We sell garden machines through dealers, who install them, service them in winter and handle complaints. We need a robotic lawn mower for family gardens that works inside a buried boundary wire and recharges itself at our existing station.

1. Keep a lawn of up to 1,000 m² short without collecting the grass, with 2.6 hours of mowing on a charge.
2. Cut at least 160 mm wide. The owner sets the cutting height without tools, over at least 35 to 55 mm.
3. At most 650 mm long, 400 mm wide and 260 mm high, and at most 10.5 kg, so that one person can carry it and it fits garden passages.
4. Climb a 30% slope of wet or dry grass. Stopped or switched off there, it must not roll away.
5. Blades at least 80 mm inside the outline at the sides. They must stand still within 2 seconds of a press on a clearly visible stop control, or of the mower being lifted. The stop must still work with one lead broken.
6. When it runs into something, it must stop before it pushes harder than 20 N.
7. Owners will pick it up by whatever edge offers a grip, and lean on it with a hand (100 N). Neither may damage it.
8. It lives outdoors all season, in sun and rain, and gets hosed down: IP45.
9. Our station reaches over the mower with two contacts, side by side and 49 mm apart. Their middle is 115 mm left of the mower's centreline and 226 mm above the ground. It supplies 21 V and up to 4 A.
10. The owner takes the battery out without tools. A dealer changes blades with one screwdriver, and wheels and motors with hand tools.
11. 20,000 a year. This is a mid-priced product: cost matters, but so do warranty claims.

The designer's answer:

**What the brief asks of the drive and the blades**

I plan with 9.3 kg, two thirds of it on the driven wheels. On a 30% slope the weight pulls back with 9.3 x 9.81 x 0.287 = 26 N, and rolling through grass adds about 9 N. The battery has to last 2.6 hours, so the mean draw is the figure to hold down. The 20 N push limit turns out to shape the whole body.

**Two wheels that drive and steer**

A steered front axle would need its own motor. With a wheelbase of 334 mm and 40° of lock, it would turn about a point 400 mm to the side. Two driven rear wheels turn the mower on the spot, which also helps it line up with the station. They stand 310 mm apart, and two free casters carry the nose.

The wheels are 192 mm across. Each needs 35 N x 0.096 m / 2 = 1.7 N m on the slope. A bought 42 mm planetary gearmotor gives 3 N m rated and 4.5 peak, and its 35 rpm makes 0.35 m/s. The wheel's middle lies 34 mm outside the gearbox face. At three times its 30 N share of the weight, the 12 mm shaft sees 3.1 N m, or 18 MPa, so the shaft is strong enough without an outer bearing. The gearbox's own bearings must be rated for that radial load.

Grip is tighter than torque. With 58 N on the driven wheels, the slope asks for a friction of up to 35 / 58 = 0.6, and plain rubber on wet grass gives perhaps 0.35. The tyres therefore carry two rows of 24 lugs, 8 mm high.

**Small blades on a disc**

A rigid steel bar 178 x 30 x 2 mm at 3,200 rpm would hold 12 J and deliver it to a stone or a foot. I use three loose blades on a 144 mm disc instead. Each weighs about 2.6 g, carries 0.7 J and swings back on a hit. The tips run on a radius of 64 + 25 = 89 mm, so the cut is 178 mm wide at 30 m/s. Each blade pulls on its screw with 0.0026 kg x 335² x 0.0715 m = 21 N, which an M4 shoulder screw in a brass insert holds easily.

The disc sits directly on a 60 W brushless motor rated at 0.15 N m. Of the 34 W mean draw, about 25 W is left for cutting, or 0.07 N m.

**Moving the cutter, not the mower**

Raising the chassis on its wheels would mean lifting 9.3 kg by hand. Motor and disc weigh about 1 kg, so they move alone. A dial on top turns an acetal cam with 33.3 mm of lead. Lifting takes 10 N x 5.3 mm = 0.05 N m before friction, against 0.5 for the whole mower. Four clicks, 108° apart, give 30, 40, 50 and 60 mm.

The motor cup slides on two 8 mm steel rods. Its left guide is round, with 0.25 mm of play over 31 mm of length, which is 0.7 mm at the blade tips. The right guide is a slot 1.6 mm longer across the mower, so the spacing of the rods can't jam it.

**A body that feels a touch**

With a rigid body, only the motor current and the tilt sensor could report a collision. The motors could push with 2 x 4.5 / 0.096 = 94 N before they stall, but plain wheels slip at about 21 N on wet grass, and lugs that climb the slope at about 0.6 x 61 N = 37 N. The mower would lean on the obstacle with its wheels spinning.

So shell, skirt, comb and light strip float as one body on four 10 x 10 mm rubber buffers under the lid. I estimate 24 N/mm sideways for the four, so 0.5 mm of movement means 12 N. A magnet in the skirt shows that movement to a three-axis Hall sensor inside the sealed tub, and no lead passes the wall. The body moves 2 mm all round in a 2.5 mm seam. Four posts in wide eyes and the tub's wall end its travel.

Lifting by the hem must not tear the rubber, so two brackets on the tub rest on the skirt's wheel boxes after 2 mm. Under a leaning hand, two hollow posts of the shell land on the lid after 1.5 mm. The deck with the charging contacts is fixed to the chassis, so the contacts stay in place.

**Stop and lift**

The red stop bar is 80 x 42 mm and takes about 8 N in its middle. It lifts two magnets away from two Hall switches. Either switch, or a broken lead, clears a latch in hardware. The wheel motors' windings are then shorted to brake, and the disc is braked before its supply is cut.

Each caster stem drops 8 mm when the nose is lifted and takes its magnet out of range of a sensor.

**One dry room**

Separate sealed boxes for every motor and board would each need their own glands. One tub with 4 mm walls holds the main board, the drives and the battery bay. The lid closes it on a 5 mm sponge cord, squeezed by a third under 15 screws. Lip seals close the wheel shafts, an EPDM bellows follows the cutter, and a membrane vent evens out the pressure.

**Materials and processes at 20,000 a year**

- The volume pays for injection moulds. ASA stands the sun and is used for tub, lid and bodywork. The moulds ask for draft, thin ribs and slides behind snaps.
- Glass-filled PA6 takes the loads in wheels, disc, motor mounts and cup. Acetal is used for the lift cam, the detent wheel and the caster sleeves, which turn or slide.
- Blades are stamped from 420 stainless steel, hardened and ground. The disc hub is turned aluminium. Caster rods are bent from stainless bar.
- Motors, bearings, seals, buffers, screws and the 18 V, 6 Ah pack are bought.

**Leads, assembly and service**

The lid board gathers the leads of the top, so only one flat cable and the charge lead join top and tub. The cutter's lead hangs in a loop for its 30 mm of travel.

The tub gets its underside cover, casters and drives first, then the cutter unit, the battery bay and the main board. The finished top follows, then the floating body, the tail, the wheels and the blades.

Blades come off from below with one screw each. The drives come out sideways, but they are plugged in inside the tub. A dealer must therefore take off the dial with its seal, the floating body, the rear trim and the top first. That is the price of the single dry room.

**Check against the brief**

1. Lawn and running time: 108 Wh / 34 W = 3.2 h without the brakes of point 4, and 2.6 h if they draw 7.5 W. That takes the pack's whole nominal charge; a reserve for the way to the station and for ageing has still to be worked out. In 2.6 h the mower sweeps about 600 m² before overlap, so 1,000 m² takes several charges. To be tested.
2. Cut: met, 178 mm wide and 30 to 60 mm high.
3. Size and mass: met as drawn, about 564 x 360 x 230 mm and 9.3 kg. The brakes, floating trim and nose bumper below may together add 86 mm of length, 40 mm of width and 1.2 kg.
4. Slope: torque met; grip on wet grass to be tested. Stopped, the shorted motors let it creep, by my estimate under 20 mm/s; to be tested. That can be 1.2 m a minute: missed. Switched off, it has no brake: missed. Each wheel needs a gearmotor with a spring-applied brake that holds without current; it has still to be found, and must be less than 7 mm longer than the present one to clear the battery bay. To keep both brakes open, a 5 Ah pack would leave 90 Wh / 2.6 h - 34 W = 0.6 W, which is too little to count on. The pack therefore has cells of 3 Ah instead of 2.5 Ah, in the same size, and leaves 108 Wh / 2.6 h - 34 W = 7.5 W for the two.
5. Blades: met at the sides, about 88 mm inside with the body pushed in. Braking should take 0.6 s; to be tested. The stop with one broken lead: met for the leads of its switches, which clear the latch. With a phase lead of the cutter motor broken, the disc brakes more weakly; that time must be worked out against the 2 seconds. Lifted by one flank, one caster may stay down, and the gate that cuts the cutter needs both; whether the body's magnet then stops the blades in time is to be tested. Lifted by the tail alone, the casters stay down and only the tilt sensor can notice; to be tested. The rear wheels rise 0.287 x 334 = 96 mm from level ground, and about twice that with the nose uphill, before that sensor can tell a lift from a slope, so the rear trim must float too, with a sensor that stops the blades when it is raised.
6. Push: missed in a hit on something rigid at full speed. The mower then carries 0.5 x 9.3 x 0.35² = 0.57 J, and the buffers take only 0.5 x 24 N/mm x (2 mm)² = 0.05 J before the body meets its stops at 48 N. The nose needs a sprung bumper that stops the drive at first touch and has 2 x 0.64 J / 20 N = 64 mm of travel, for the 10.5 kg that the mower may reach; the length limit leaves 86 - 64 = 22 mm for its wall and the floating trim. A slow push should trip at about 12 N at nose and flanks; to be tested with real buffers. The tail and wheels don't float and rely on motor current and the tilt sensor: missed there too. The floating trim must reach round the wheels and below the hatch, and reversing and turning must be slowed to what its travel, and the 20 N / 24 N/mm = 0.8 mm of the flanks, can absorb; both have to be worked out.
7. Lifting by an edge and leaning: to be tested.
8. IP45, and a season in the sun with the heat of pack and motors in the closed tub: to be tested.
9. Station: met as drawn, strips 49 mm apart at 226 mm height, their middle 115 mm to the left. Charging at 21 V and 4 A: to be tested. Whether the station has room for the longer nose must be checked.
10. Service: met, with a hand catch on the battery hatch, cross-recessed blade screws and an M8 nut on each wheel, though motors take long to reach.
11. Cost: not costed.

The model that follows doesn't have the brakes, the floating trim or the nose bumper yet. I won't release it for tooling until all of them are in.

design.py (build123d, millimetres) builds the pieces and their assembly, and ends with product, the parts list, where each made piece names the folder of its shop programs. Its other words: bodies: what moves as one, the first standing still; joins: how the copies of a body hold; joints: a tree, each at 0 in the pose drawn; stops: copies that meet at the end of a range; followers: pushed along until they touch; rolls: how it runs on the floor; springs: their two ends; cables: drawn only; order: each copy with the way it comes from, and how far; show: about six seconds of the product at work; along: threaded on before the wire is fixed; slings: cloth or cord fast to two bodies; yearly: how many are made in a year; spec: the ratings, loads, sizes and flows of such a product; turn: leaves its place by turning; drives: what moves each axis. Part 1 of 4:

FILE: design.py
"""The origin is on the ground under the rear axle; the nose points to -y, the left side to +x."""
import functools
import math

from build123d import *


# Axes
WHEEL_R, WHEEL_X = 96, 155  # over the lugs; middle of the tread
CUT_Y, CUT_Z, CUT_TRAVEL, CUT_STEP = -202, 60, 30, 10  # cutter and dial axis; cuts at 60, 50, 40 and 30 mm
DIAL_STEP = 108  # degrees of the dial for each step of the cut
DIAL_RANGE, CAM_LEAD = DIAL_STEP * CUT_TRAVEL // CUT_STEP, CUT_STEP * 360 / DIAL_STEP
CASTER_X, CASTER_Y, CASTER_R, CASTER_W, TRAIL = 98, -358, 39, 56, 24
CASTER_DROP = 8  # the stem drops when the nose is lifted

# Mouldings and their screws
WALL, THIN, THICK, DRAFT = 3, 2.5, 4, 1  # the thick wall is for tub, lid and wheels
BOSS, PILOT, CLEAR = 8, 3.1, 4.5  # for 3.9 thread-forming screws
BOSS_S, PILOT_S, CLEAR_S = 6, 2.3, 3.4  # for 2.9 thread-forming screws
GASKET, GASKET_GAP, FOAM, FOAM_GAP, HATCH_FOAM, HATCH_GAP = 2, 1.6, 3, 2, 4, 2.6  # rubber flanges and foam seals, free and squeezed
SEALING_WASHER = (9, 4.2, 1.5)  # under screws that pass into the dry room
PCB, BOARD_CORNER, BOARD_HOLE, BARB, LEAD_IN = 1.6, 4, 3.2, 0.7, 0.6
RELEASE, RELEASE_TIP = 1.1, 4  # a barb that pulls out by hand: its catch face falls so far, 35 degrees off the pull; its length

# Orange shell: half rings of (x, y, z) from the nose to the rear, one for each crease
SHELL_RINGS = [
    [(0, -453, 90), (102, -446, 90), (137, -404, 90), (163, -359, 90), (162, -215, 90), (162, -186, 90), (169, -174, 90), (169, -60, 90)],
    [(0, -452, 122), (101, -445, 122), (136, -403, 122), (162, -358, 122), (161, -215, 122), (161, -178, 122), (168, -159, 122), (168, -60, 122)],
    [(0, -428, 141), (94, -420, 141), (126, -376, 145), (154, -324, 149), (152, -215, 170), (150, -166, 172), (166, -136, 172), (166, -60, 172)],
    [(0, -419, 162), (89, -411, 162), (120, -371, 163), (148, -321, 165), (148, -215, 185), (147, -163, 187), (165, -131, 182), (165, -60, 187)],
    [(0, -362, 178), (53, -359, 177), (71, -316, 182), (89, -267, 186), (91, -215, 190), (92, -163, 194), (93, -121, 196), (93, -60, 200)],
    [(0, -340, 202), (40, -338, 202), (55, -305, 202), (70, -262, 202), (72, -215, 202), (73, -163, 202), (74, -121, 202), (74, -60, 202)],
]
SHELL_CORNERS, SHELL_CREASES = [50, 10, 30, 8, 14, 3, 3, 0], [0, 2, 1, 2, 0, 0]
SHELL_WALLS = [(3, 1), (3, 1.3), (3, 1.6), (2.6, 2.4), (0, 3), (0, 1)]  # how far each ring moves in and down for the inside
WAIST_Z, WAIST_LOW, WAIST_STEP, WAIST_GAP = 108, 100, (-200, -172), 0.1  # the seam between shell and skirt steps down ahead of the wheels
SHELL_ARCH = [(-124.6, WAIST_LOW + WAIST_GAP, 0), (-123, 124, 30), (-115, 138, 20), (-99, 149, 6), (-78, 183, 0), (-74, 210, 0)]  # its rear edge (y, z, radius)
TABS = [(55, -448.6, WAIST_Z, -86), (135.6, -402.8, WAIST_Z, -35), (162.2, -320, WAIST_Z, 0), (161.6, -236, WAIST_Z, 0), (168.7, -141, WAIST_LOW, 0)]  # x, y, z, facing
TAB_W, TAB_THICK, TAB_SET, TAB_REACH = 12, 1.8, 0.7, 11
# Light strip: (x, y, lower edge, upper edge) along the nose
LAMP_LINE = [(0, -424, 143, 159), (92, -416, 143, 159), (123, -373, 147, 160), (146, -334, 151, 162)]
LAMP_EARS, LAMP_EAR_Z = [((55, -414), (55, -384)), ((119, -371), (98, -348))], 156  # root and screw

# Skirt and comb
SKIRT_RINGS = [
    [(0, -471, 30), (109, -463, 30), (149, -419, 30), (181, -366, 30), (181, WAIST_STEP[0], 30), (181, WAIST_STEP[1], 30), (181, -90, 30)],
    [(0, -465, 97), (107, -457, 97), (145, -414, 97), (176, -362, 97), (176, WAIST_STEP[0], 97), (177, WAIST_STEP[1], 89), (177, -90, 89)],
    [(0, -456, WAIST_Z), (104, -449, WAIST_Z), (140, -406, WAIST_Z), (166, -360, WAIST_Z), (166, WAIST_STEP[0], WAIST_Z), (172, WAIST_STEP[1], WAIST_LOW), (172, -90, WAIST_LOW)],
    [(0, -420, WAIST_Z), (85, -415, WAIST_Z), (110, -385, WAIST_Z), (130, -350, WAIST_Z), (130, WAIST_STEP[0], WAIST_Z), (130, WAIST_STEP[1], WAIST_LOW), (130, -96, WAIST_LOW)],
    [(0, -410, 112), (80, -405, 112), (102, -379, 112), (120, -347, 112), (120, WAIST_STEP[0], 112), (120, WAIST_STEP[1], 112), (120, -98, 112)],
]
SKIRT_CORNERS, SKIRT_CREASES = [50, 10, 30, 10, 0, 0, 0], [0, 3, 0, 0, 0]
SKIRT_WALLS = [(3, 1), (3, 1.2), (1.2, 3), (0, 3), (0, 1)]
SKIRT_LOW, HEM_NOSE, HEM_SIDE = 46, 64, 49
SKIRT_HEM = [(-480, HEM_NOSE, 0), (-444, HEM_NOSE, 12), (-410, 79, 12), (-378, HEM_SIDE, 0), (-364, HEM_SIDE, 0)]  # its lower edge (y, z, radius), arched over the casters
HEM_BEAD = (2.6, 2.5, 9)  # the flared lip along the hem of the nose: how far it stands out, its edge and its height
HEM_PATH = [(0, -466, 64, -90, 1), (60, -463.5, 64, -86, 1), (100, -460.5, 64, -82, 1), (111, -456, 64, -58, 1), (122, -444, 64, -41, 1), (147, -412, 77, -37, 1), (171.7, -378, 49, -32, 1), (176, -370, 49, -25, 0)]  # x, y, z, facing, share
SKIRT_END = [(-100, SKIRT_LOW, 0), (-111, 85, 0), (-125, 103, 0), (-130, 120, 0)]
SKIRT_OPENING = [(95, -442, 20), (130, -400, 60), (151, -357, 20), (151, -60, 0)]
SKIRT_RIBS, SKIRT_BOX_Y = (-335, -298, -261, -224, -186), -156
COMB_EDGE = [(0, -468.6, 700), (109, -461, 20), (148, -418, 300), (180, -365, 0), (168, -365, 0), (138, -412, 200), (100, -444, 20), (0, -450, 700)]
COMB_SCREWS = [(0, -457, HEM_NOSE, -90), (95, -452, HEM_NOSE, -80), (169, -371, HEM_SIDE, -30)]
COMB_TEETH, COMB_PITCH, COMB_TIP, CORNER_TEETH = 12, 19, 45, [(125, -434), (145, -411)]

# Shell, skirt and comb float as one body on four rubber buffers. Four posts of the lid stand in wide eyes of the skirt, and end its travel;
# behind the rear buffers, two brackets of the tub end it upward and two posts of the shell downward
FLOAT, FLOAT_DOWN = 2, 1.5  # all round and upward; downward, onto the washers under the posts
SEAM = FLOAT + 0.5  # between shell and deck
BUFFERS, BUFFER_D, BUFFER_H, BUFFER_PLATE, BUFFER_STUD = [(145, -343, 0), (145, -216, 0)], 10, 10, 1, 10  # x, y and the way out from the flange
BUFFER_TOP, BUFFER_BOSS, BUFFER_NUT = WAIST_Z + BUFFER_H, 10, (7, 4.6, 10)  # the nut: across flats, height and flange
SKIRT_POSTS = [(66, -435, 104.5, -90), (144, -292, WAIST_Z, 0)]  # x, y, top of the eye, facing; the tub's flange over the front eyes ends a lift
POST_D, POST_WASHER, LUG_ROOT = BOSS - 0.4, (16, 4.3, 1.2), 9
EYE_W, EYE_REACH = 17, 11.2  # an eye reaches so far toward the tub, whose wall takes a hard knock
POST_TIPS = [(x, y, z - WALL - FLOAT_DOWN) for x, y, z, _ in SKIRT_POSTS]
BRACKET_X, BRACKET_Y = (129, 160), -150  # a bracket reaches over each wheel box of the skirt, and rests on it when the mower is carried by the hem
SHELL_POST, SHELL_POST_D, SHELL_POST_WALL = (118, -174), 16, 1  # a hollow post under each shoulder of the shell lands on the lid when a hand leans there
BUMP_MAGNET, BUMP_MAGNET_AT, CRADLE_WALL = 8, (22, -425.8, 100), 1.4  # across and long; the middle of its face, toward the tub's nose
BUMP_SENSOR_Y = -413  # a three-axis Hall sensor on the loop sensor board reads it through the wall

# Deck: rows of y, crown height, then (x, z) of the spine's edge and foot, of the shoulder and of the side
DECK_ROWS = [
    (-385, 175, (18, 174.8), (26, 174.5), (105, 168), (180, 155)),
    (-318, 190, (20, 189.6), (26, 189.2), (110, 180), (180, 167)),
    (-269, 202, (33, 201), (41, 195), (115, 183), (180, 171)),
    (-209, 209, (52, 207), (60, 200), (115, 187), (180, 175)),
    (-144, 213, (62, 210), (70, 203), (115, 190), (180, 179)),
    (-98, 215, (64, 212), (72, 205), (85, 203), (180, 182)),
    (-24, 219, (55, 217), (61, 212), (158, 204), (180, 194)),
    (19, 220, (44, 219), (49, 214), (141, 209), (180, 201)),
    (44, 219, (40, 218.5), (45, 214.5), (134, 209), (180, 203)),
    (49, 215.2, (40, 214.8), (45, 214.5), (132, 209), (180, 203)),
]
DECK_TAIL = [  # rows that sweep round the tail: (x, y, z) from the middle outward
    [(0, 67, 214.5), (40, 66, 214), (47, 65.5, 213.8), (126, 54, 209), (180, 53, 203)],
    [(0, 70, 212.5), (42, 69, 212), (49, 68.5, 211.8), (128, 57, 207.3), (180, 55, 202.5)],
    [(0, 81, 211), (52, 80, 210.5), (60, 79, 210), (136, 65, 206.8), (180, 58, 202)],
    [(0, 98, 200), (62, 97.5, 200), (72, 97, 200), (145, 77, 200), (180, 68, 199.5)],
    [(0, 110, 188), (62, 110, 188), (72, 110, 188), (145, 110, 180), (180, 110, 175)],
]
DECK_CORNERS, DECK_CREASES = [30, 2, 2, 0, 0, 0], [0, 25, 25, 30, 25, 6, 6, 15, 2, 2, 0, 0, 3, 0, 0]
DECK_PLAN = [(0, -370, 600), (58, -367, 10), (98, -271, 60), (102, -121, 5), (166, -78, 5), (167, -30, 300), (161, 65, 8), (66, 95, 40)]
DECK_LIP = [(-385, 165, 0), (-271, 177, 0), (-121, 186, 0), (-78, 179, 0), (-68, 180, 20), (-34, 193, 80), (10, 197, 200), (64, 196, 0), (110, 188, 0)]
DECK_WING, WING_STEP = [(86, -101, 2), (97, -126, 0), (178, -126, 0), (178, -9, 0)], 1  # a sunken facet over each wheel
DIAL_PLATE, DIAL_PLATE_Z = [(35, -252, 8), (47, -204, 80), (52, -152, 2)], (208, 213.5)
DIAL_D, DIAL_FLOOR, DIAL_RIM, DIAL_TOP, SCALE_R = 63, 205, 214, 227, 37
STOP_Y, STOP_W, STOP_L, STOP_TOP, STOP_RIM, STOP_BEVEL = -107, 80, 42, 230, 218, 13
BEZEL_LINK = (30, 10, -77.5)  # width, length and y of the raised link between the two bezels
DISPLAY_Y, DISPLAY_W, DISPLAY_L, DISPLAY_R, DISPLAY_TOP, PANE = -31, 86, 80, 15, 222, 2
KEY_Y, KEY_PITCH, KEY = -9, 15, 11
KEY_WEB, KEY_SEAT, KEY_HOLE = (64, 19, 1), 0.9, 7  # the keypad's web is squeezed between the pane and a seat in the deck
CONTACT_AT, CONTACT_W, CONTACT_L, CONTACT_PITCH, CONTACT_SEAT, CONTACT_TOP = (115, -19), 64, 33, 49, 212, 226
STRIP_W, STRIP_L, STRIP_T, STRIP_LEG, STRIP_BEND = 4, 25, 1, 13.8, 1
RAIN_AT, RAIN_TOP, RAIN_Y, RAIN_PITCH = (-100, -20), 216, -13, 7
FRONT_COVER, COVER_NOTCH_X = [(47, -365, 2), (53, -348, 8), (42, -329, 6)], 28
COVER_TRAY_Z, COVER_HOOK = 168, (38, -348)
DECK_SCREWS, DECK_PILOTS = [(30, -296, 170), (58, -128, 185), (64, -82, 185), (62, 28, 185)], (20, 21, 22, 25)
# The stop bar rocks on a pivot ahead of its face. Its arms hold two magnets on the lid, 4 mm from their Hall switches, and lift them when it is pressed:
# the switches let go by 5.4 of its 9 degrees, and also if a magnet is lost or dirt lies under a leg. It takes 8 N in the middle and 17 N at the front edge
STOP_PIVOT, STOP_TILT, STOP_MAGNET, STOP_SPRING_Y = (-142, 204), 9, (39.5, -176), -110
STOP_ARM, STOP_ANVIL, STOP_SADDLE_X = 12, (-120, -102), STOP_W / 2 + 3.5  # depth of the arms at the pivot; from and to of the ribs that they land on
DISPLAY_BOARD_Z, DISPLAY_HOLES, SWITCH_H = 210, (66, 60), 5
CONTACT_SCREW, CONTACT_PAD, CONTACT_HIGH, RAIN_SCREW_Y, RAIN_FOOT = 13, CONTACT_SEAT - 3.6, 8, -29, 206
STRIP_BARB = (0.45, CONTACT_TOP - CONTACT_SEAT - CONTACT_HIGH + THIN, 2.5)  # how far it stands out, its depth under the top, its length
STRIP_EYE, CONTACT_SLOT = (1.4, 11.8), (11, -23.5)  # size and depth of the hole for the lead; width and place of the deck's slot for both leads and their plug
REAR_LENS_SCREWS, REAR_LENS_Z = [(55, 76), (131, 55)], (186.3, 197)

# Tub: its rim rises to the rear in one plane
TUB_PLAN = [(78, -422, 25), (131, -368, 25), (131, -142, 12), (113, -112, 12), (113, 60, 8)]
RIM_Z, RIM_SLOPE, FLANGE, FLANGE_THICK, LUG = 147, 4.6, 7.4, 6, 4.2
CORD, GROOVE_W, GROOVE_DEEP = 5, 5.2, 3.4  # sponge cord, squeezed by a third with 0.4 N a millimetre
GUSSET, LID_PEG = 12, (140.2, -182)  # depth of the ribs under each lug; two pegs centre the lid on the tub
FLOOR_Z, KEEL_Z, TUB_REAR = 92, 50, 60
TUB_FLOOR = [(-436, 106, 0), (-410, FLOOR_Z, 12), (-140, FLOOR_Z, 8), (-56, KEEL_Z, 12), (46, KEEL_Z, 20), (72, 64, 0)]
SCOOP = (8, 56)  # the floor is hollowed behind the shield: so far from its outline at the top, and at the keel
RIM_SCREWS = [(0, -435, -90), (114, -404, -45), (144, -322, 0), (144, -262, 0), (144, -186, 0), (126, -85, 0), (126, 45, 0), (80, 73, 90)]
SKID_PITCH, SKID_W, COIL_AT = 24, 8, (43, -406)
BELLY_Y, BELLY_SCREWS, BELLY_SEAL = -331, (104, 60), (92, 62)
BELLY_PLAN = [(58, -36, 5), (58, -24, 5), (49, -23, 0.6), (49, 23, 0.6), (58, 24, 5), (58, 36, 5)]
CASTER_SEAT = 97
STEM_BEARING, STEM_BEARINGS, TOWER_TOP, RETAINER_SCREW = (12, 21, 5), (97.3, 113.3), 141.1, (10, -19.5)
STEM_TOP = STEM_BEARINGS[1] + STEM_BEARING[2]
LEAD_COMBS, LOOP_LANE = (-250, -175), (108, 122)  # y of the combs and clips; x and z of the loop sensor's lead
COLLAR_R, COLLAR_TOP, ROD_X, ROD_D, ROD_L, BRIDGE_LEG = 51.5, 117, 64, 8, 80, (44, 42)
TRAY_LEGS, TRAY_FOOT, TRAY_Z = (116, 80), 64, 123
MAIN_AT, MAIN_SIZE, MAIN_HOLES = (0, -22, 131), (144, 110), (132, 98)
MAIN_PLUGS = {"left motor": (41, -47), "cutter motor": (9, -47), "battery": (-19, -48), "right motor": (-53, -47), "loop": (67, -28), "charge": (65, 2), "lid": (-64, 27)}  # on the board
LOOP_AT, LOOP_SIZE, LOOP_HOLES = (0, -396, 103), (104, 35, 0, -2.5), 56
MOUNT_X, MOUNT_SIZE, MOUNT_THICK, MOUNT_SCREWS, MOUNT_BORE, MOUNT_SEAL = 121, 64, 3.5, 51, 50, 52

LID_TOP = [(68, -396, 25), (122, -355, 25), (127, -144, 12), (110, -114, 12), (110, 58, 8)]
LID_FRONT, LID_REAR, HUMP_TOP = 146, 164, 185
HUMP = [(54, -264, 16), (81, -216, 16), (81, 52, 10)]
GROMMETS = [(96, -22, LID_REAR), (-96, -22, LID_REAR), (0, -340, LID_FRONT)]
DECK_LEAD, SENSOR_CABLE, GROMMET_D, GROMMET_WAYS = 2, 2.6, 14, [(0, 2.8), (-2.4, -1.4), (2.4, -1.4)]
LAMP_LANE, LIFT_LANE = (88, 137), (93, 137)  # x and z of the leads in the lid's clips
# Every sensor, lamp and key of the top is plugged into a board under the lid, which one flat cable joins to the main board
LID_BOARD_AT, LID_BOARD_SIZE, LID_BOARD_HOLES = (0, -6, 175), (100, 64), (90, 54)
LID_PLUGS = {  # on the board
    "left lift": (34, 26), "left stop": (22, 26), "display": (0, 26), "right stop": (-22, 26), "right lift": (-34, 26),
    "left lamp": (42, 10), "right lamp": (-42, 10), "rain": (-30, 16), "front lamps": (-14, 12), "main": (-30, -11),
}
DIAL_SEAL_Z, DIAL_SEAL_D, DIAL_SEAL_HIGH = HUMP_TOP + 1.5, 28, 6  # a V-ring on the spigot wipes a raised face of the lid; it needs no centring
BREATHER_AT, RIBBON_AT = (-96, 28, LID_REAR), (0, -56)
HALL_SIZE, HALL_SENSOR, HALL_HOLES, HALL_PLUG, HALL_SKIN = (42, 18), 6, (12, 24), 32.4, 1.6  # holes and plug are measured from the sensor; the lid is thinned over the board
MAGNET = 6  # across and long: it closes a Hall switch within 4.9 mm (63 mT) and frees it beyond 7.1 mm (30 mT)
STOP_MAGNET_Z = HUMP_TOP + 0.1
LAMP_SIZE, LAMP_HOLES, LAMP_STAND, LAMP_PADS = (64, 16), 54, 4, (-4, 9)

# Tail. These pieces are drawn as seen from behind: X to the right, Y up, Z toward the viewer
BAY_Z, PACK, BAY_FLOOR, FRAME_Z = 88, (76, 58, 114), -46, 69.5
PACK_BLADES, PACK_FRONT = (-7, 0, 7), BAY_FLOOR + 5
PACK_DRAFT, PACK_PLAY, PACK_GUIDE_X = 0.5, 0.15, 16  # ribs centre the pack before it meets the blades
PACK_KEY = (27, 4)  # x and depth of the one rib that lets it in the right way up only
BAY_SCREWS, BAY_SEAL, HATCH_SEAL = [(53, 64), (53, 108)], (96, 78), (89, 71)
HATCH_PLAN, HATCH_FACE, HATCH_EDGE = [(62, 49, 8), (62, 121, 6), (38, 131, 20)], 90, 73
HATCH_LABEL = (55, 43, 2, -12.5, 85)  # a shallow field for the rating plate
HINGE_X, HINGE_Z, HINGE_EARS, EAR, HATCH_OPEN = -66, 77, (72, 104), 8, 156  # open, it lies on the left tyre
CATCH_X, CATCH_Z, CATCH_PAD, CATCH_END, CATCH_R, CATCH_W, CATCH_TILT = 60.5, 86, 38, 67, 16, 20, 10
SERVICE_AT, SERVICE_SIZE, SERVICE_SCREWS, SERVICE_SEAL = (-91.5, 97.5), (41, 79), (29, 67), (27, 57)
TRIM_PLAN = [(64, 152, 3), (114, 133, 6), (124, 134, 3), (141, 186, 1)]
TRIM_FACE, TRIM_FLAT, TRIM_SWEEP = 91, 64, 0.3
TRIM_PANEL = [(71, 163, 2), (104, 149, 2), (125, 151, 2), (135, 182, 2), (59, 182, 2)]
HANDLE, TRIM_SCREW, HANDLE_SCREW = [(58, 162, 2), (49, 183, 2)], (114, 142, FRAME_Z), (46, 170.2, 67)
HANDLE_EAR = [(41, 161, 0), (58.6, 161, 0), (53.3, 174.7, 0), (41, 174.7, 2)]
GRIP_W, GRIP_Z, GRIP_TOP = 92, 73, 198  # a lip rises behind the handle's roof: it stiffens it, and leaves 21 mm for the fingers
TRIM_TAB, LENS_SEAM_X = [(137.6, 184, 0), (140.2, 184, 0), (143.4, 194, 1), (137.6, 194, 0.6)], 52
HANDLE_PAD = 155.5  # flats on the lid's flange under the handle's bosses
COMB_CELL = (10, 6.4)  # width and height of a honeycomb cell

# Drive wheel: z runs outward from the middle of the tread
TREAD, TYRE_R, RIM_R, LUGS, BLADES_ON_COVER = 18, 88, 82, 24, 5
COVER_R, CAP_D, CAP_TOP, WEB_Z, COVER_HOOK_R = 75, 33, 25, -16, 56
SWIRL = [(19, -2, 0), (32, 5, 0), (80, -14, 0), (72, 40, 0), (26, 16.5, 0), (17.5, 4.5, 0)]  # one sunken vane
RING_TAB = [(64, -11, 2), (76, -19, 0), (76, 19, 0), (64, 11, 2)]
WHEEL_RINGS = (26, 36, 46, 66)  # ribs under the cover
AXLE_D, AXLE_FLATS, AXLE_SHOULDER, HUB_END = 12, 10, -22, 1
GEAR_D, GEAR_L, GEAR_PCD, SEAL_D = 42, 72, 36, 22

# Cutter
DISC_R, PIVOT_R, DISC_Z, DISH_Z, HUB_PCD, HUB_D, HUB_PILOT = 72, 64, 62, 66, 37, 46, 16
BLADE_L, BLADE_W, BLADE_T, BLADE_HOLE, BLADE_PIVOT, BLADE_BEVEL, BLADE_LAND, BLADE_PLAY = 35, 18, 0.6, 5.3, 10, 15, 0.1, 1.2
SHIELD_PLAN, SHIELD_Z, SHIELD_RIM = [(94, -130, 0), (94, 42, 70), (52, 90, 40)], 80.4, 54
BLADE_FIELD, SHIELD_DIMPLES = (77, 30, 0.5), (108, (-56, -33, -3))  # centre, radius and depth of the hollow round each blade; x and y along the rim
SHIELD_FRONT = [(38, -92, 30), (80, -69, 60), (125, -59, 0), (125, 120, 0)]
MOTOR_D, MOTOR_L, MOTOR_Z, MOTOR_PCD, SPINDLE_D, HUB_TOP, SET_SCREW_Z = 52, 40, 88, 36, 8, 83, 79.5
GUIDE_BORE, MOTOR_SEAL, LIFT_SPARE = ROD_D + 0.25, 44, 0.6  # the dial meets its stops before the cup meets its own
GUIDE_SLOT = 1.6  # the left guide is round and holds the disc level; the right one is so much longer across the mower, for the pitch of the rods. Both are greased
LEAD_R, LEAD_Z = 30.4, 27  # where the cable leaves the motor
CUP_R, CUP_TOP, SLEEVE_Z, SHIELD_SCREW_R, CUP_NOTCH = 33.5, 171, 140, 31, 64
FOLLOWER_Z, FOLLOWER_D, CAM_R, DRUM_R, CAM_LOW = 166, 5, 27, 20, 129
FOLLOWERS = (FOLLOWER_Z, FOLLOWER_Z - FOLLOWER_D - WALL - 0.7)  # one pin over the ramp and one under it
BRIDGE_Z, JOURNAL_D, DETENT_R, SPIGOT_D, SPIGOT_TOP, DIAL_CATCH = 173, 26, 44, 20, 211, 197
DIAL_HOOK_X, DIAL_LOW, DIAL_KEYS = SPIGOT_D / 2 - THIN - 0.5, DIAL_FLOOR + 1, {1: 4.6, -1: 2.8}  # the rear key is the wider, so the dial fits one way
BALL_D, DETENT_HOLE, DETENT_WHEEL_Z, DETENT_FLOOR = 6, 4.6, 176.6, 158

# Caster rod
CASTER_ROD_D = 7.94  # 5/16 inch stainless bar
ROD_SIDE, ROD_OVER, ROD_BEND, ROD_TOP, ROD_TIP, CASTER_BEARING, ROLLER_BEARING = 41, 80, 10, 138, -26, 15, (8, 22, 7)
# The stem slides in an acetal sleeve, which turns in the bearings. Dropped, 39 mm of it are guided: it would lock at a friction of 0.8, and has 0.25
SLEEVE_BORE, SLEEVE_FOOT, SLEEVE_TOP, SLEEVE_FLANGE = 8.2, 90.5, 138.5, 14.4


def lean(height, draft=DRAFT):
    return abs(height) * math.tan(math.radians(draft))


def both(half):
    """A whole outline, counter-clockwise, from its half on the side of +x."""
    return [*half, *((-p[0], *p[1:]) for p in half[::-1] if p[0])]


def oblong(width, length, radius, x=0, y=0):
    return [(x + i * width / 2, y + k * length / 2, radius) for i, k in ((1, -1), (1, 1), (-1, 1), (-1, -1))]


def polar(radius, angle):
    return radius * math.cos(math.radians(angle)), radius * math.sin(math.radians(angle))


def grown(points, by):
    """For each corner of a counter-clockwise outline: where it lies when the outline grows, and whether it is convex (1) or hollow (-1)."""
    out = []
    for before, p, after in zip([points[-1], *points], points, [*points[1:], points[0]]):
        u, v = (Vector(b[0] - a[0], b[1] - a[1]).normalized() for a, b in ((before, p), (p, after)))
        shift = Vector(u.Y + v.Y, -u.X - v.X) * (by / (1 + u.dot(v)))
        out.append((p[0] + shift.X, p[1] + shift.Y, math.copysign(1, u.cross(v).Z)))
    return out


def sides(points, z, by):
    """The lines and arcs through (x, y, corner radius), grown by so much, at the height z (a number, or a function of y)."""
    moved = grown(points, by)
    corners = [Vector(x, y, z(y) if callable(z) else z) for x, y, _ in moved]
    ends = []
    for k, (c, p) in enumerate(zip(corners, points)):
        if not p[2]:
            ends.append((c, None, c))
            continue
        radius = max(p[2] + by * moved[k][2], 0.3)
        u, v = (corners[k - 1] - c).normalized(), (corners[(k + 1) % len(corners)] - c).normalized()
        half = math.radians(u.get_angle(v)) / 2
        ends.append((c + u * (radius / math.tan(half)), c + (u + v).normalized() * (radius / math.sin(half) - radius), c + v * (radius / math.tan(half))))
    edges = []
    for (start, middle, end), (onward, _, _) in zip(ends, [*ends[1:], ends[0]]):
        edges += [Edge.make_three_point_arc(start, middle, end)] if middle else []
        edges.append(Edge.make_line(end, onward))
    return edges


def outline(points, z=0, by=0):
    return Wire(sides(points, z, by))


def ruled(first, second):
    """The face between two edges; a plane or a cone where it can be one."""
    a, b, c, d = first @ 0, first @ 1, second @ 1, second @ 0
    if first.geom_type == GeomType.LINE and abs((b - a).cross(d - a).normalized().dot(c - a)) < 1e-7:
        return Face(Wire.make_polygon([a, b, c, d]))
    if first.geom_type == GeomType.CIRCLE and (second.arc_center - first.arc_center).cross(first.normal()).length < 1e-7 > first.normal().cross(second.normal()).length:
        return Face.revolve(Edge.make_line(a, d), math.degrees(first.length / first.radius), Axis(first.arc_center, first.normal()))
    return Face.make_surface_from_curves(first, second)


def lofted(*rings):
    """A ruled solid through rings of edges."""
    faces = [ruled(*pair) for lower, upper in zip(rings, rings[1:]) for pair in zip(lower, upper)]
    return Solid(Shell([*faces, Face(Wire(rings[0])), Face(Wire(rings[-1]))]))


def tiers(points, *levels):
    """A ruled loft of one outline through levels of (z, growth)."""
    return lofted(*(sides(points, z, by) for z, by in levels))


def prism(points, z0, z1, by=0, draft=DRAFT):
    """An outline at z0, drawn to z1 with draft; a negative draft widens it."""
    return tiers(points, (z0, by), (z1, by - lean(z1 - z0, draft)))


def post(x, y, d, tip, root, draft=DRAFT):
    """A round boss or core pin along z, d across at its tip and wider at its root."""
    radii, low, high = [d / 2, d / 2 + lean(root - tip, draft)][:: 1 if tip < root else -1], min(tip, root), abs(root - tip)
    return Solid.make_cone(*radii, high, Plane((x, y, low))) if draft else Solid.make_cylinder(d / 2, high, Plane((x, y, low)))


def hole(x, y, d, z0, z1):
    return post(x, y, d, z0, z1, 0)


def pilot(x, y, mouth, tip):
    """A deep core hole for a thread-forming screw."""
    return post(x, y, PILOT + 0.1 - 2 * lean(tip - mouth, 0.6), tip, mouth, 0.6)


def funnel(x, y, d, mouth, way):
    """The lead-in of a hole; way is 1 where it opens upward, -1 downward."""
    return post(x, y, d - 0.2, mouth - way * (LEAD_IN + 0.1), mouth + way * 0.1, 45)


def seal_groove(bore, z0, z1):
    """For an O-ring of 2 mm cord."""
    return hole(0, 0, bore + 4.8, z0, z1) - hole(0, 0, bore - 0.8, z0, z1)


def rib(a, b, thick, tip, root, draft=0.5):
    """A wall from a to b, thick at its tip."""
    way = Vector(*b) - Vector(*a)
    return Location((*Vector(*a) + way / 2,), (0, 0, math.degrees(math.atan2(way.Y, way.X)))) * prism(oblong(way.length, thick, 0), tip, root, draft=-draft)


def across(profile, half_width=200, x=0, by=0):
    """A counter-clockwise side profile of (y, z, radius), drawn across the mower."""
    return Solid.extrude(Plane.YZ.offset(x - half_width) * Face(outline(profile, 0, by)), (2 * half_width, 0, 0))


def turned(profile):
    """A solid of revolution about z from (radius, z)."""
    return Solid.revolve(Face(Wire.make_polygon([(r, 0, z) for r, z in profile])), 360, Axis.Z)


def eased(points, radii, closed):
    """The straight runs and the rounded corners of a polygon, each as its Bezier points."""
    runs, count = [], len(points)
    toward = lambda k, j: points[k] + (points[j % count] - points[k]) * min(radii[k] / (points[j % count] - points[k]).length, 0.45)
    for k in range(count if closed else count - 1):
        runs += [[toward(k, k - 1), points[k], toward(k, k + 1)]] if radii[k] else []
        runs.append([toward(k, k + 1), toward((k + 1) % count, k)])
    return runs


def sculpted(halves, corners, creases):
    """A loft through symmetric rings, rounded at each corner of the rings and along each ring's crease. The first and last ring are flat."""
    radii = [p[1] for p in both([(p[0], r) for p, r in zip(halves[0], corners)])]
    rings = [eased([Vector(*p) for p in both(half)], radii, True) for half in halves]
    faces = []
    for strip in zip(*rings):
        faces += [Face.make_bezier_surface(list(patch)) for patch in zip(*(eased(column, creases, False) for column in zip(*strip)))]
    faces += [Face(Wire([Edge.make_bezier(*run) for run in ring])) for ring in (rings[0], rings[-1])]
    return Solid(Shell(faces))


def inside(halves, walls):
    """The rings of a shell's inner face."""
    return [[(round(x, 3), y if k < len(half) - 1 else p[1] + 1, p[2] - down) for k, ((x, y, _), p) in enumerate(zip(grown(both(half), -inward), half))] for half, (inward, down) in zip(halves, walls)]


def paired(*places):
    """Places on the left, and their mirror images on the right."""
    return [(side * p[0], *p[1:]) for p in places for side in ((1, -1) if p[0] else (1,))]


def facing(places):
    """Locations on both sides from (x, y, z, angle); their x axis points that way."""
    return [Location((side * x, y, z), (0, 0, angle if side > 0 else 180 - angle)) for x, y, z, angle in places for side in ((1, -1) if x else (1,))]


def grid(width, length, x=0, y=0):
    return [p[:2] for p in oblong(width, length, 0, x, y)]


def block(x0, x1, y0, y1, z0, z1):
    return Solid.make_box(x1 - x0, y1 - y0, z1 - z0, Plane((x0, y0, z0)))


def sideways(profile, width):
    """A profile of (x, z), drawn along y to either side."""
    return Solid.extrude(Face(Wire.make_polygon([(x, -width / 2, z) for x, z in profile])), (0, width, 0))


def rim(y):
    return RIM_Z + y * math.tan(math.radians(RIM_SLOPE))


def off_rim(dz):
    return lambda y: rim(y) + dz


def below_rim(dz=0):
    return across([(-480, 0, 0), (120, 0, 0), (120, rim(120) + dz, 0), (-480, rim(-480) + dz, 0)])


def tongue(root, tip, width, thick):
    """The arm of a snap hook, hanging from root; its outer face is x = 0."""
    return prism(oblong(thick, width, 0, -thick / 2), tip, root, draft=-0.5)


def shoulder(root, low, width):
    """The thick root of a snap hook; it covers the barb, so that the core draws past it."""
    return prism(oblong(2, width + 1.6, 0, 0.05), low, root, draft=-0.5)


def barb(catch, tip, width, release=0):
    face = [(-0.6, catch), *[(0.15, catch)] * bool(release), (BARB + 0.2, catch - release)]
    return sideways([*face, (BARB + 0.2, catch - release - 0.6), (0.1, tip + 0.3), (-0.6, tip + 0.3)], width - 0.4)


BEHIND = Location(Plane((0, 0, 0), x_dir=(-1, 0, 0), z_dir=(0, 1, 0)))
CUTTER = Pos(0, CUT_Y, 0)
UPSIDE_DOWN = Rot(180, 0, 0)
AXLES = [Pos(0, 0, WHEEL_R) * Rot(0, side * 90, 0) for side in (1, -1)]
FRONT_LAMPS = facing([(0, -394, LID_FRONT + LAMP_STAND, -90), (90, -369, LID_FRONT + LAMP_STAND, -41)])
REAR_LAMPS = [place * UPSIDE_DOWN for place in facing([(92, 66, 192, 73)])]
LIFT_SENSORS = [place * UPSIDE_DOWN for place in facing([(CASTER_X, CASTER_Y, LID_FRONT - HALL_SKIN, 140)])]
STOP_SENSORS = [place * UPSIDE_DOWN for place in facing([(*STOP_MAGNET, HUMP_TOP - HALL_SKIN, 70)])]
LID_BOARD = Pos(*LID_BOARD_AT) * UPSIDE_DOWN
LAMP_POINTS, HALL_POINTS = [(-2, -LAMP_HOLES / 2), (-2, LAMP_HOLES / 2)], [(x, 0) for x in HALL_HOLES]


def spots(places, points):
    return [tuple((place * Pos(*point)).position) for place in places for point in points]


# ---------------------------------------------------------------- bodywork
@functools.cache
def shell_skin():
    waist = [(-480, WAIST_Z + WAIST_GAP, 0), (WAIST_STEP[0], WAIST_Z + WAIST_GAP, 0), (WAIST_STEP[1], WAIST_LOW + WAIST_GAP, 0)]
    with BuildPart() as skin:
        add(sculpted(SHELL_RINGS, SHELL_CORNERS, SHELL_CREASES))
        add(across([*waist, *SHELL_ARCH, (-480, 210, 0)]), mode=Mode.INTERSECT)
        add(prism(both(DECK_PLAN), 140, 230, SEAM + 0.8), mode=Mode.SUBTRACT)
        add(sculpted(inside(SHELL_RINGS, SHELL_WALLS), SHELL_CORNERS, SHELL_CREASES), mode=Mode.SUBTRACT)
    return skin.part


def lamp_window(gap):
    line = [*paired(*LAMP_LINE[:0:-1])[1::2], *LAMP_LINE]
    sections = []
    for k, (x, y, low, high) in enumerate(line):
        before, after = line[max(k - 1, 0)], line[min(k + 1, len(line) - 1)]
        way = Vector(after[0] - before[0], after[1] - before[1]).normalized()
        out, end = Vector(way.Y, -way.X) * 11, way * ((k == len(line) - 1) - (k == 0))
        foot, head = Vector(x, y, low + gap) - end * 6 * gap, Vector(x, y, high - gap) - end * gap
        sections.append(Wire.make_polygon([foot + out, head + out, head - out, foot - out]))
    return Solid.make_loft(sections, ruled=True)


@functools.cache
def shell_body():
    screws, foot, roof = paired(*(screw for _, screw in LAMP_EARS)), LID_FRONT + FLOAT_DOWN, SHELL_RINGS[-1][0][2]
    with BuildPart() as shell:
        add([post(x, y, BOSS_S, LAMP_EAR_Z + THIN, 180) for x, y in screws])
        add([post(x, y, SHELL_POST_D, foot, roof, 0.5) - post(x, y, SHELL_POST_D - 2 * SHELL_POST_WALL, foot, roof, -0.55) for x, y in paired(SHELL_POST)])
        add(Pos(0, 0, -1.5) * sculpted(SHELL_RINGS, SHELL_CORNERS, SHELL_CREASES), mode=Mode.INTERSECT)
        add([shell_skin() - lamp_window(0), *(place * Pos(-TAB_SET, 0, 0) * tongue(1, -TAB_REACH - 4, TAB_W, TAB_THICK - 0.2) for place in facing(TABS))])
        add([hole(x, y, PILOT_S, LAMP_EAR_Z, LAMP_EAR_Z + THIN + 7.8) for x, y in screws], mode=Mode.SUBTRACT)
    return shell.part


def make_shell():
    with BuildPart() as shell:
        add(shell_body())
        with Locations(*facing(TABS)), Locations((-TAB_SET, 0, 0)):
            add(barb(-TAB_REACH - 0.05, -TAB_REACH - 4, TAB_W))
    return shell.part


def make_light_strip():
    ears = [[Vector(side * x, y) for x, y in ear] for ear in LAMP_EARS for side in (1, -1)]
    with BuildPart() as lens:
        add([shell_skin(), *(rib(root, root + (screw - root).normalized() * 5, 8, 161, LAMP_EAR_Z, 0) for root, screw in ears)])
        add(lamp_window(0.2), mode=Mode.INTERSECT)
        add([rib(root, screw, 8, LAMP_EAR_Z + THIN, LAMP_EAR_Z, 0) for root, screw in ears])
        with BuildSketch(Plane.XY.offset(LAMP_EAR_Z)):
            with Locations(*(screw for _, screw in ears)):
                Circle(4.5)
        extrude(amount=THIN)
        add([hole(screw.X, screw.Y, CLEAR_S, LAMP_EAR_Z - 1, LAMP_EAR_Z + 4) for _, screw in ears], mode=Mode.SUBTRACT)
    return lens.part


def hem_line(drop=0):
    return [(y, z - drop, r) for y, z, r in SKIRT_HEM]


def hem_bead():
    """A wedge along the hem of the nose, from one end of the arches to the other."""
    out, edge, high = HEM_BEAD
    sections = []
    for x, y, z, angle, share in [*((-x, y, z, 180 - angle, share) for x, y, z, angle, share in HEM_PATH[:0:-1]), *HEM_PATH]:
        at, way = Vector(x, y, z), Vector(*polar(1, angle))
        sections.append(Wire.make_polygon([at + way * r + (0, 0, dz) for r, dz in ((-2, -8), (out * share, -8), (out * share - 0.4, edge), (-2, high + 3))]))
    return Solid.make_loft(sections, ruled=True)


def eye(top):
    """A lug of the skirt that leaves its post room all round; x points to the ledge."""
    plan = [(LUG_ROOT, -EYE_W / 2, 0), (LUG_ROOT, EYE_W / 2, 0), (-EYE_REACH, EYE_W / 2, 4), (-EYE_REACH, -EYE_W / 2, 4)]
    return prism(plan, WAIST_Z, top - WALL) - block(-EYE_W, POST_D / 2 + FLOAT + 0.8, -EYE_W, EYE_W, top, WAIST_Z + 1)


def cradle():
    """An arm that drops from the ledge and holds the bump magnet under the tub's flange."""
    (x, y, z), size = BUMP_MAGNET_AT, BUMP_MAGNET + 0.1
    top, root, width = z + size / 2, SKIRT_OPENING[0][1], size + 2 * CRADLE_WALL + 0.3
    bottom, window = top - size - CRADLE_WALL, y - size - CRADLE_WALL - root - 1.3
    arm = prism(both([(width / 2, root - 2, 0), (width / 2, y + CRADLE_WALL, 2)]), WAIST_Z, bottom)
    step = prism(oblong(2 * width, 2 * width, 0, 0, root + 0.5 + width), top, WAIST_Z + 1, draft=-1)
    pocket = prism(oblong(size, size, 0, 0, y - size / 2), top - size, top + 1, draft=-1)
    drain = prism(oblong(size, window, 0, 0, root + 1 + window / 2), top + 1, bottom - 1, draft=1)
    return Pos(x, 0, 0) * (arm - [step, pocket, drain])

def make_skirt():
    profile = [*hem_line(), (SKIRT_HEM[-1][0] + 0.5, SKIRT_LOW, 0), *SKIRT_END, (-480, 120, 0)]
    room_end = [(-490, 20, 0), (SKIRT_END[0][0] - WALL + 7.3, 20, 0), *((y - WALL - 0.2, z - 0.8, r) for y, z, r in SKIRT_END[1:]), (-490, 119, 0)]
    inner_x, comb_screws = SKIRT_OPENING[-1][0], facing(COMB_SCREWS)
    with BuildPart() as room:
        add(sculpted(inside(SKIRT_RINGS, SKIRT_WALLS), SKIRT_CORNERS, SKIRT_CREASES))
        add(across(room_end), mode=Mode.INTERSECT)
        stiffeners = [rib((side * 171, y), (side * 183, y), 1.4, 54, 110) for y in SKIRT_RIBS for side in (1, -1)]
        wheel_box = [rib((side * a, p), (side * b, q), 2, 40, 110) for a, p, b, q in ((inner_x - 3, SKIRT_BOX_Y, 184, SKIRT_BOX_Y), (inner_x + 1, SKIRT_BOX_Y, inner_x + 1, -92)) for side in (1, -1)]
        catches = [place * rib((0.8, -TAB_W / 2), (0.8, TAB_W / 2), 2.2, -TAB_REACH, -0.5) for place in facing(TABS)]
        bosses = [place * solid for place in comb_screws for solid in (post(0, 0, BOSS_S - 0.3, -2, 62, 0.55), rib((2, 0), (16, 0), 1.4, 4, 62))]
        add([*stiffeners, *wheel_box, *catches, *bosses], mode=Mode.SUBTRACT)
    with BuildPart() as skirt:
        add([sculpted(SKIRT_RINGS, SKIRT_CORNERS, SKIRT_CREASES), hem_bead()])
        add(across(profile), mode=Mode.INTERSECT)
        add(prism(both(SKIRT_OPENING), 113, 20, draft=-0.6), mode=Mode.SUBTRACT)
        add(room.part, mode=Mode.SUBTRACT)
        with BuildSketch(Plane.XY.offset(WAIST_Z)):
            with Locations(*facing([(x, y, 0, angle) for x, y, angle in BUFFERS])):
                with Locations((LUG_ROOT / 2, 0)):
                    Rectangle(LUG_ROOT, BUFFER_D + 1)
                Circle(BUFFER_D / 2 + 0.5)
                Circle(CLEAR / 2, mode=Mode.SUBTRACT)
        extrude(amount=-WALL)
        add([cradle(), *(place * eye(z) for x, y, z, angle in SKIRT_POSTS for place in facing([(x, y, 0, angle)]))])
        add([post(x, y, POST_D + 2 * FLOAT, z - WALL - 0.1, WAIST_Z + 1, 0.5) for x, y, z, _ in paired(*SKIRT_POSTS)], mode=Mode.SUBTRACT)
        slots = [place * prism(oblong(3.1, TAB_W + 1, 0, -2.05), 1, -TAB_REACH - 1, draft=0.5) for place in facing(TABS)]
        add([*slots, *(place * hole(0, 0, PILOT_S, -3, 11.5) for place in comb_screws)], mode=Mode.SUBTRACT)
    return skirt.part


def comb_front(x):
    (_, nose, _), (corner_x, corner_y, _) = COMB_EDGE[:2]
    return nose + 1.7 + (corner_y - nose - 1.7) * (x / corner_x) ** 1.4


def make_comb():
    outer, inner = COMB_EDGE[:4], COMB_EDGE[4:]
    plan = [*outer, *inner, *((-x, y, r) for x, y, r in inner[-2::-1]), *((-x, y, r) for x, y, r in outer[:0:-1])]
    top = [*hem_line(), (-300, HEM_SIDE, 0), (-300, 20, 0), (-480, 20, 0)][::-1]
    teeth_x = [(k - (COMB_TEETH - 1) / 2) * COMB_PITCH for k in range(COMB_TEETH)]
    screws = facing(COMB_SCREWS)
    with BuildPart() as comb:
        add([prism(plan, 82, 40, draft=0.5), *(place * post(0, 0, 10, -6, 6) for place in screws[-2:])])
        add(across([*hem_line(WALL), (-300, HEM_SIDE - WALL, 0), (-300, 100, 0), (-480, 100, 0)]), mode=Mode.INTERSECT)
        apron = [*outer[:2], (119, -450, 0), (116.5, -448, 0), (107, -457.8, 17), (0, -465.4, 700)]
        add(prism([*apron, *((-x, y, r) for x, y, r in apron[-2:0:-1])], HEM_NOSE - 1, 55, -0.5, 2))
        for x, y, root, tip in [*((x, comb_front(abs(x)) + 8.5, HEM_NOSE - 1, COMB_TIP) for x in teeth_x), *((x, y, 80, COMB_TIP + 4) for x, y in paired(*CORNER_TEETH))]:
            long = 13 if tip == COMB_TIP else 8
            add(lofted(sides(oblong(4.2, long, 0, x, y), root, 0), sides(oblong(2.6, long / 2, 0, x, y + long / 6), tip, 0)))
        add(across(top), mode=Mode.INTERSECT)
        add([place * hole(0, 0, CLEAR_S, -8, 2) for place in screws], mode=Mode.SUBTRACT)
    return comb.part


@functools.cache
def crown():
    rows = [[(0, y, z), *((x, y, h) for x, h in rest)] for y, z, *rest in DECK_ROWS] + DECK_TAIL
    return sculpted([[*row, (row[-1][0], row[-1][1], 140)] for row in rows], DECK_CORNERS, DECK_CREASES)


def dial_plate_top(drop):
    (y0, y1), (z0, z1) = (DIAL_PLATE[0][1], DIAL_PLATE[-1][1]), DIAL_PLATE_Z
    rise = (z1 - z0) / (y1 - y0)
    return lambda y: z0 + (y - y0) * rise - drop


def deck_mass(wall):
    """The deck as a solid body, or with a wall taken off, the room under it."""
    pads = [
        (oblong(STOP_W + 14, STOP_L + 12, 8, 0, STOP_Y), STOP_RIM),
        (oblong(DISPLAY_W + 8, DISPLAY_L + 8, DISPLAY_R + 4, 0, DISPLAY_Y), DISPLAY_TOP),
        (oblong(CONTACT_W + 7, CONTACT_L + 7, 7, *CONTACT_AT), CONTACT_SEAT),
        (oblong(32, 37, 7, *RAIN_AT), RAIN_TOP),
    ]
    with BuildPart() as mass:
        add(Pos(0, 0, -wall * 1.1) * crown())
        add(prism(both(DECK_PLAN), 145 - wall, 230, 0.7 - wall), mode=Mode.INTERSECT)
        if not wall:
            wing = prism(DECK_WING, 170, 220, -2, -3) - Pos(0, 0, -WING_STEP) * crown()
            add([wing, wing.mirror(Plane.YZ)], mode=Mode.SUBTRACT)
            add(prism(oblong(*BEZEL_LINK[:2], 0, 0, BEZEL_LINK[2]), STOP_RIM - 0.4, STOP_RIM - WALL, draft=-10))
        raised = [tiers(plan, (190, 0.8 - wall), (top - wall - 0.8, -wall), (top - wall, -wall - 0.8)) for plan, top in pads]
        add([*raised, tiers(both(DIAL_PLATE), (190, 1.5 - wall), (dial_plate_top(wall), -wall))])
    return mass.part


def keys():
    return [((k - 1.5) * KEY_PITCH, KEY_Y) for k in range(4)]


def make_deck():
    stop_y, stop_z = STOP_PIVOT
    window = oblong(DISPLAY_W, DISPLAY_L, DISPLAY_R, 0, DISPLAY_Y)
    screws = paired(*DECK_SCREWS)
    small = [(x, y, DISPLAY_BOARD_Z) for x, y in grid(*DISPLAY_HOLES, 0, DISPLAY_Y)] + [(RAIN_AT[0], RAIN_SCREW_Y, RAIN_FOOT)]
    small += [(x, y, REAR_LENS_Z[1]) for x, y in paired(*REAR_LENS_SCREWS)] + spots(REAR_LAMPS, LAMP_POINTS)
    with BuildPart() as room:
        add([deck_mass(WALL), across([(-390, 130, 0), (115, 130, 0), *DECK_LIP[::-1]])])
        collar = prism(window, HUMP_TOP + FOAM_GAP, 225, 2.4, -0.5) - prism(window, HUMP_TOP, 218, 0.4, 0.5)
        sunk = [post(0, CUT_Y, DIAL_D + 2 + 2 * THIN, DIAL_FLOOR - THIN, 225), prism(window, DISPLAY_TOP - PANE - THIN, 226, 2, -1), prism(both(FRONT_COVER), COVER_TRAY_Z - THIN, 200, THIN + 0.4, -1)]
        bosses = [post(x, y, BOSS - 0.4, z, 225, 0.5) for x, y, z in screws] + [post(x, y, BOSS_S, z, 225, 0.5) for x, y, z in small]
        bosses += [post(CONTACT_AT[0] + x, CONTACT_AT[1], BOSS, CONTACT_PAD, CONTACT_SEAT) for x, in paired((CONTACT_SCREW,))]
        saddles = [rib((x, stop_y - 6), (x, stop_y + 6), 3.5, stop_z, 225) for x, in paired((STOP_SADDLE_X,))]
        add([collar, *sunk, *bosses, *saddles], mode=Mode.SUBTRACT)
    with BuildPart() as deck:
        add(deck_mass(0))
        add(room.part, mode=Mode.SUBTRACT)
        pockets = [post(0, CUT_Y, DIAL_D + 2, DIAL_FLOOR, 225), prism(window, DISPLAY_TOP - PANE, 226, 0.2, -1), prism(both(FRONT_COVER), COVER_TRAY_Z, 200, 0.2, -1)]
        pockets.append(prism(oblong(22, 10, 3.5, RAIN_AT[0], RAIN_AT[1] - 9), RAIN_TOP - 0.6, RAIN_TOP + 1, draft=-10))
        pockets.append(prism(oblong(*KEY_WEB[:2], 2, 0, KEY_Y), DISPLAY_TOP - PANE - KEY_SEAT, DISPLAY_TOP, 0.3, -1))
        openings = [
            hole(0, CUT_Y, DIAL_SEAL_D + 4, 195, DIAL_FLOOR + 1),
            prism(oblong(STOP_W + 1.6, STOP_L + 2.6, 4.5, 0, STOP_Y + 0.5), STOP_RIM + 1, STOP_RIM - 4.5, draft=-1),
            prism(oblong(56, 30, 2, 0, DISPLAY_Y - 12), DISPLAY_TOP, DISPLAY_TOP - 6),
            *(prism(oblong(KEY_HOLE, KEY_HOLE, 1.5, *at), DISPLAY_TOP, DISPLAY_TOP - 6) for at in keys()),
            prism(oblong(22.4, 16.4, 5, RAIN_AT[0], RAIN_Y), RAIN_TOP + 1, RAIN_TOP - 4, draft=-1),
            prism(oblong(CONTACT_SLOT[0], STRIP_L + 2, 2, CONTACT_AT[0] + CONTACT_SLOT[1], CONTACT_AT[1]), CONTACT_SEAT + 1, CONTACT_SEAT - 4),
            *(hole(CONTACT_AT[0] + x, CONTACT_AT[1], CLEAR_S, 205, 220) for x, in paired((CONTACT_SCREW,))),
            *(place * block(-3.4, 0.2, -5, 5, -4, 1) for place in facing([(*COVER_HOOK, COVER_TRAY_Z, 0)])),
        ]
        pilots = [pilot(x, y, z - 1, z + deep) for at, deep in zip(DECK_SCREWS, DECK_PILOTS) for x, y, z in paired(at)] + [hole(x, y, PILOT_S, z - 1, z + 8.5) for x, y, z in small]
        journals = [across([(stop_y - 2.8, stop_z - 1, 0), (stop_y + 2.8, stop_z - 1, 0), (stop_y + 2.7, stop_z + 2.7, 2.6), (stop_y - 2.7, stop_z + 2.7, 2.6)], 3, x) for x, in paired((STOP_SADDLE_X,))]
        add([*pockets, *openings, *pilots, *journals], mode=Mode.SUBTRACT)
        # The scale round the dial: a tick at each height, and arcs between them
        (y0, y1), (z0, z1) = (DIAL_PLATE[0][1], DIAL_PLATE[-1][1]), DIAL_PLATE_Z
        with BuildSketch(Plane((0, CUT_Y, dial_plate_top(0.5)(CUT_Y)), x_dir=(1, 0, 0), z_dir=(0, z0 - z1, y1 - y0))):
            for k in range(CUT_TRAVEL // CUT_STEP + 1):
                with PolarLocations(SCALE_R + 1.5, 1, 90 - k * DIAL_STEP):
                    Rectangle(6, 1.6)
                if k:
                    SlotArc(Edge.make_circle(SCALE_R, start_angle=108 - k * DIAL_STEP, end_angle=180 - k * DIAL_STEP), 1.8)
        extrude(amount=1.5, mode=Mode.SUBTRACT)
    return deck.part


@functools.cache
def front_cover_body():
    plan = both(FRONT_COVER)
    with BuildPart() as room:
        add(Pos(0, 0, -THIN) * crown())
        add(prism(plan, COVER_TRAY_Z - 12, 200, -2, 0.5), mode=Mode.INTERSECT)
        add([place * solid for place in facing([(*COVER_HOOK, COVER_TRAY_Z, 0)]) for solid in (tongue(30, -THIN - RELEASE_TIP, 8, 1.8), shoulder(30, 0, 8))], mode=Mode.SUBTRACT)
        rim_foot = prism(plan, COVER_TRAY_Z - 14, COVER_TRAY_Z, 4, 0) - prism(plan, COVER_TRAY_Z - 15, COVER_TRAY_Z + 1, -4, 0)
        add(rim_foot)
    with BuildPart() as cover:
        add(crown())
        add(prism(plan, COVER_TRAY_Z - 8, 200, 0.05, 0.5), mode=Mode.INTERSECT)
        add(room.part, mode=Mode.SUBTRACT)
        add(prism(oblong(11, 5, 1, 0, FRONT_COVER[-1][1]), 195, 160, draft=-0.6), mode=Mode.SUBTRACT)  # pry slot
        add([prism(oblong(6, 1.8, 0.6, x, FRONT_COVER[0][1]), 195, 160, draft=-0.6) for x, in paired((COVER_NOTCH_X,))], mode=Mode.SUBTRACT)  # drains
    return cover.part


def make_front_cover():
    with BuildPart() as cover:
        add(front_cover_body())
        with Locations(*facing([(*COVER_HOOK, COVER_TRAY_Z, 0)])):
            add(barb(-THIN - 0.05, -THIN - RELEASE_TIP, 8, RELEASE))
    return cover.part


def make_display_window():
    with BuildPart() as window:
        with BuildSketch():
            RectangleRounded(DISPLAY_W, DISPLAY_L, DISPLAY_R)
            with Locations(*((x, y - DISPLAY_Y) for x, y in keys())):
                RectangleRounded(KEY + 0.6, KEY + 0.6, 2.3, mode=Mode.SUBTRACT)
        extrude(amount=PANE)
    return window.part


def make_keypad():
    with BuildPart() as pad:
        with BuildSketch():
            RectangleRounded(*KEY_WEB[:2], 2)
        extrude(amount=-KEY_WEB[2])
        add([prism(oblong(KEY, KEY, 2, x), 0, PANE + 0.6, draft=3) for x, _ in keys()])
        # Each key is hollow, so that its top gives; a plunger under it ends 0.4 over the switch
        add([prism(oblong(KEY - 1.6, KEY - 1.6, 1.4, x), -KEY_WEB[2], PANE, draft=3) for x, _ in keys()], mode=Mode.SUBTRACT)
        add([post(x, 0, 2.4, DISPLAY_BOARD_Z + SWITCH_H + 0.4 - DISPLAY_TOP + PANE, PANE + 0.2, 2) for x, _ in keys()])
    return pad.part


def make_stop_bar():
    pivot_y, low = STOP_PIVOT[0] - STOP_Y, STOP_PIVOT[1]
    half, front, rear = STOP_W / 2, -STOP_L / 2, STOP_L / 2
    arm_x, leg_y, spring_y, heel = STOP_MAGNET[0], STOP_MAGNET[1] - STOP_Y, STOP_SPRING_Y - STOP_Y, STOP_ANVIL[1] - STOP_Y
    crest = [(half - 2.5, front + 3.5, 3), (half - 2.5, rear - STOP_BEVEL - 9, 20), (half - 4, rear - STOP_BEVEL, 3)]
    waist = [(half - 0.4, front + 0.4, 4), (half - 0.4, rear - 15, 20), (half - 1.2, rear - 1.4, 4)]
    foot = [(half, front, 4), (half, rear - 15, 20), (half - 0.8, rear, 4)]
    bar_mass = lambda wall: Solid.make_loft([outline(both(ring), z, -wall) for ring, z in ((foot, low - wall), (waist, STOP_TOP - 3.5 - wall * 0.7), (crest, STOP_TOP - wall))], ruled=True)
    # Behind the pivot an arm's lower edge rises by the bar's tilt, so that it lands flat
    keel = [(leg_y, low - 9, 0), (pivot_y - 16, low - 9, 0), (pivot_y, low - STOP_ARM, 0), (heel, low - STOP_ARM + lean(heel - pivot_y, STOP_TILT), 0)]
    arm = across([*keel, (heel + 0.2, low, 0), (leg_y + 0.2, low, 0)])
    with BuildPart() as bar:
        add(bar_mass(0))
        add(bar_mass(THIN), mode=Mode.SUBTRACT)
        # Below the deck: arms with their stub axles and magnet legs, lugs against a pull, and the spring's seat
        add([rib((x, leg_y), (x, heel + 1), 2.8, low - STOP_ARM - 1, low) & arm for x, in paired((arm_x,))])
        with Locations(*((x, pivot_y, low) for x, in paired((half + 2,)))):
            Cylinder(2.5, 7, rotation=(0, 90, 0))
        add([rib((side * (half - 2), rear - 9), (side * (half + 2.8), rear - 9), 2.4, STOP_RIM - WALL - 0.8, low) for side in (1, -1)])
        add([*(post(x, leg_y, 9.4, HUMP_TOP, low, 0.7) for x, in paired((arm_x,))), post(0, spring_y, 11, low, STOP_TOP - 2, 0.7), post(0, spring_y, 8.2, low - 3, low)])
        cores = [post(0, spring_y, 4.8, STOP_TOP - THIN, 180, 0.9), *(post(x, leg_y, 4.2, low - 6.5, 180, 0.9) for x, in paired((arm_x,)))]
        add(across([(leg_y - 6, low - 4.6, 0), (pivot_y - 8, low, 0), (pivot_y - 8, low + 1, 0), (leg_y - 6, low + 1, 0)]), mode=Mode.SUBTRACT)
        add([*cores, *(post(x, leg_y, MAGNET + 0.1, STOP_MAGNET_Z + MAGNET, 180, 0.8) for x, in paired((arm_x,)))], mode=Mode.SUBTRACT)
    return bar.part
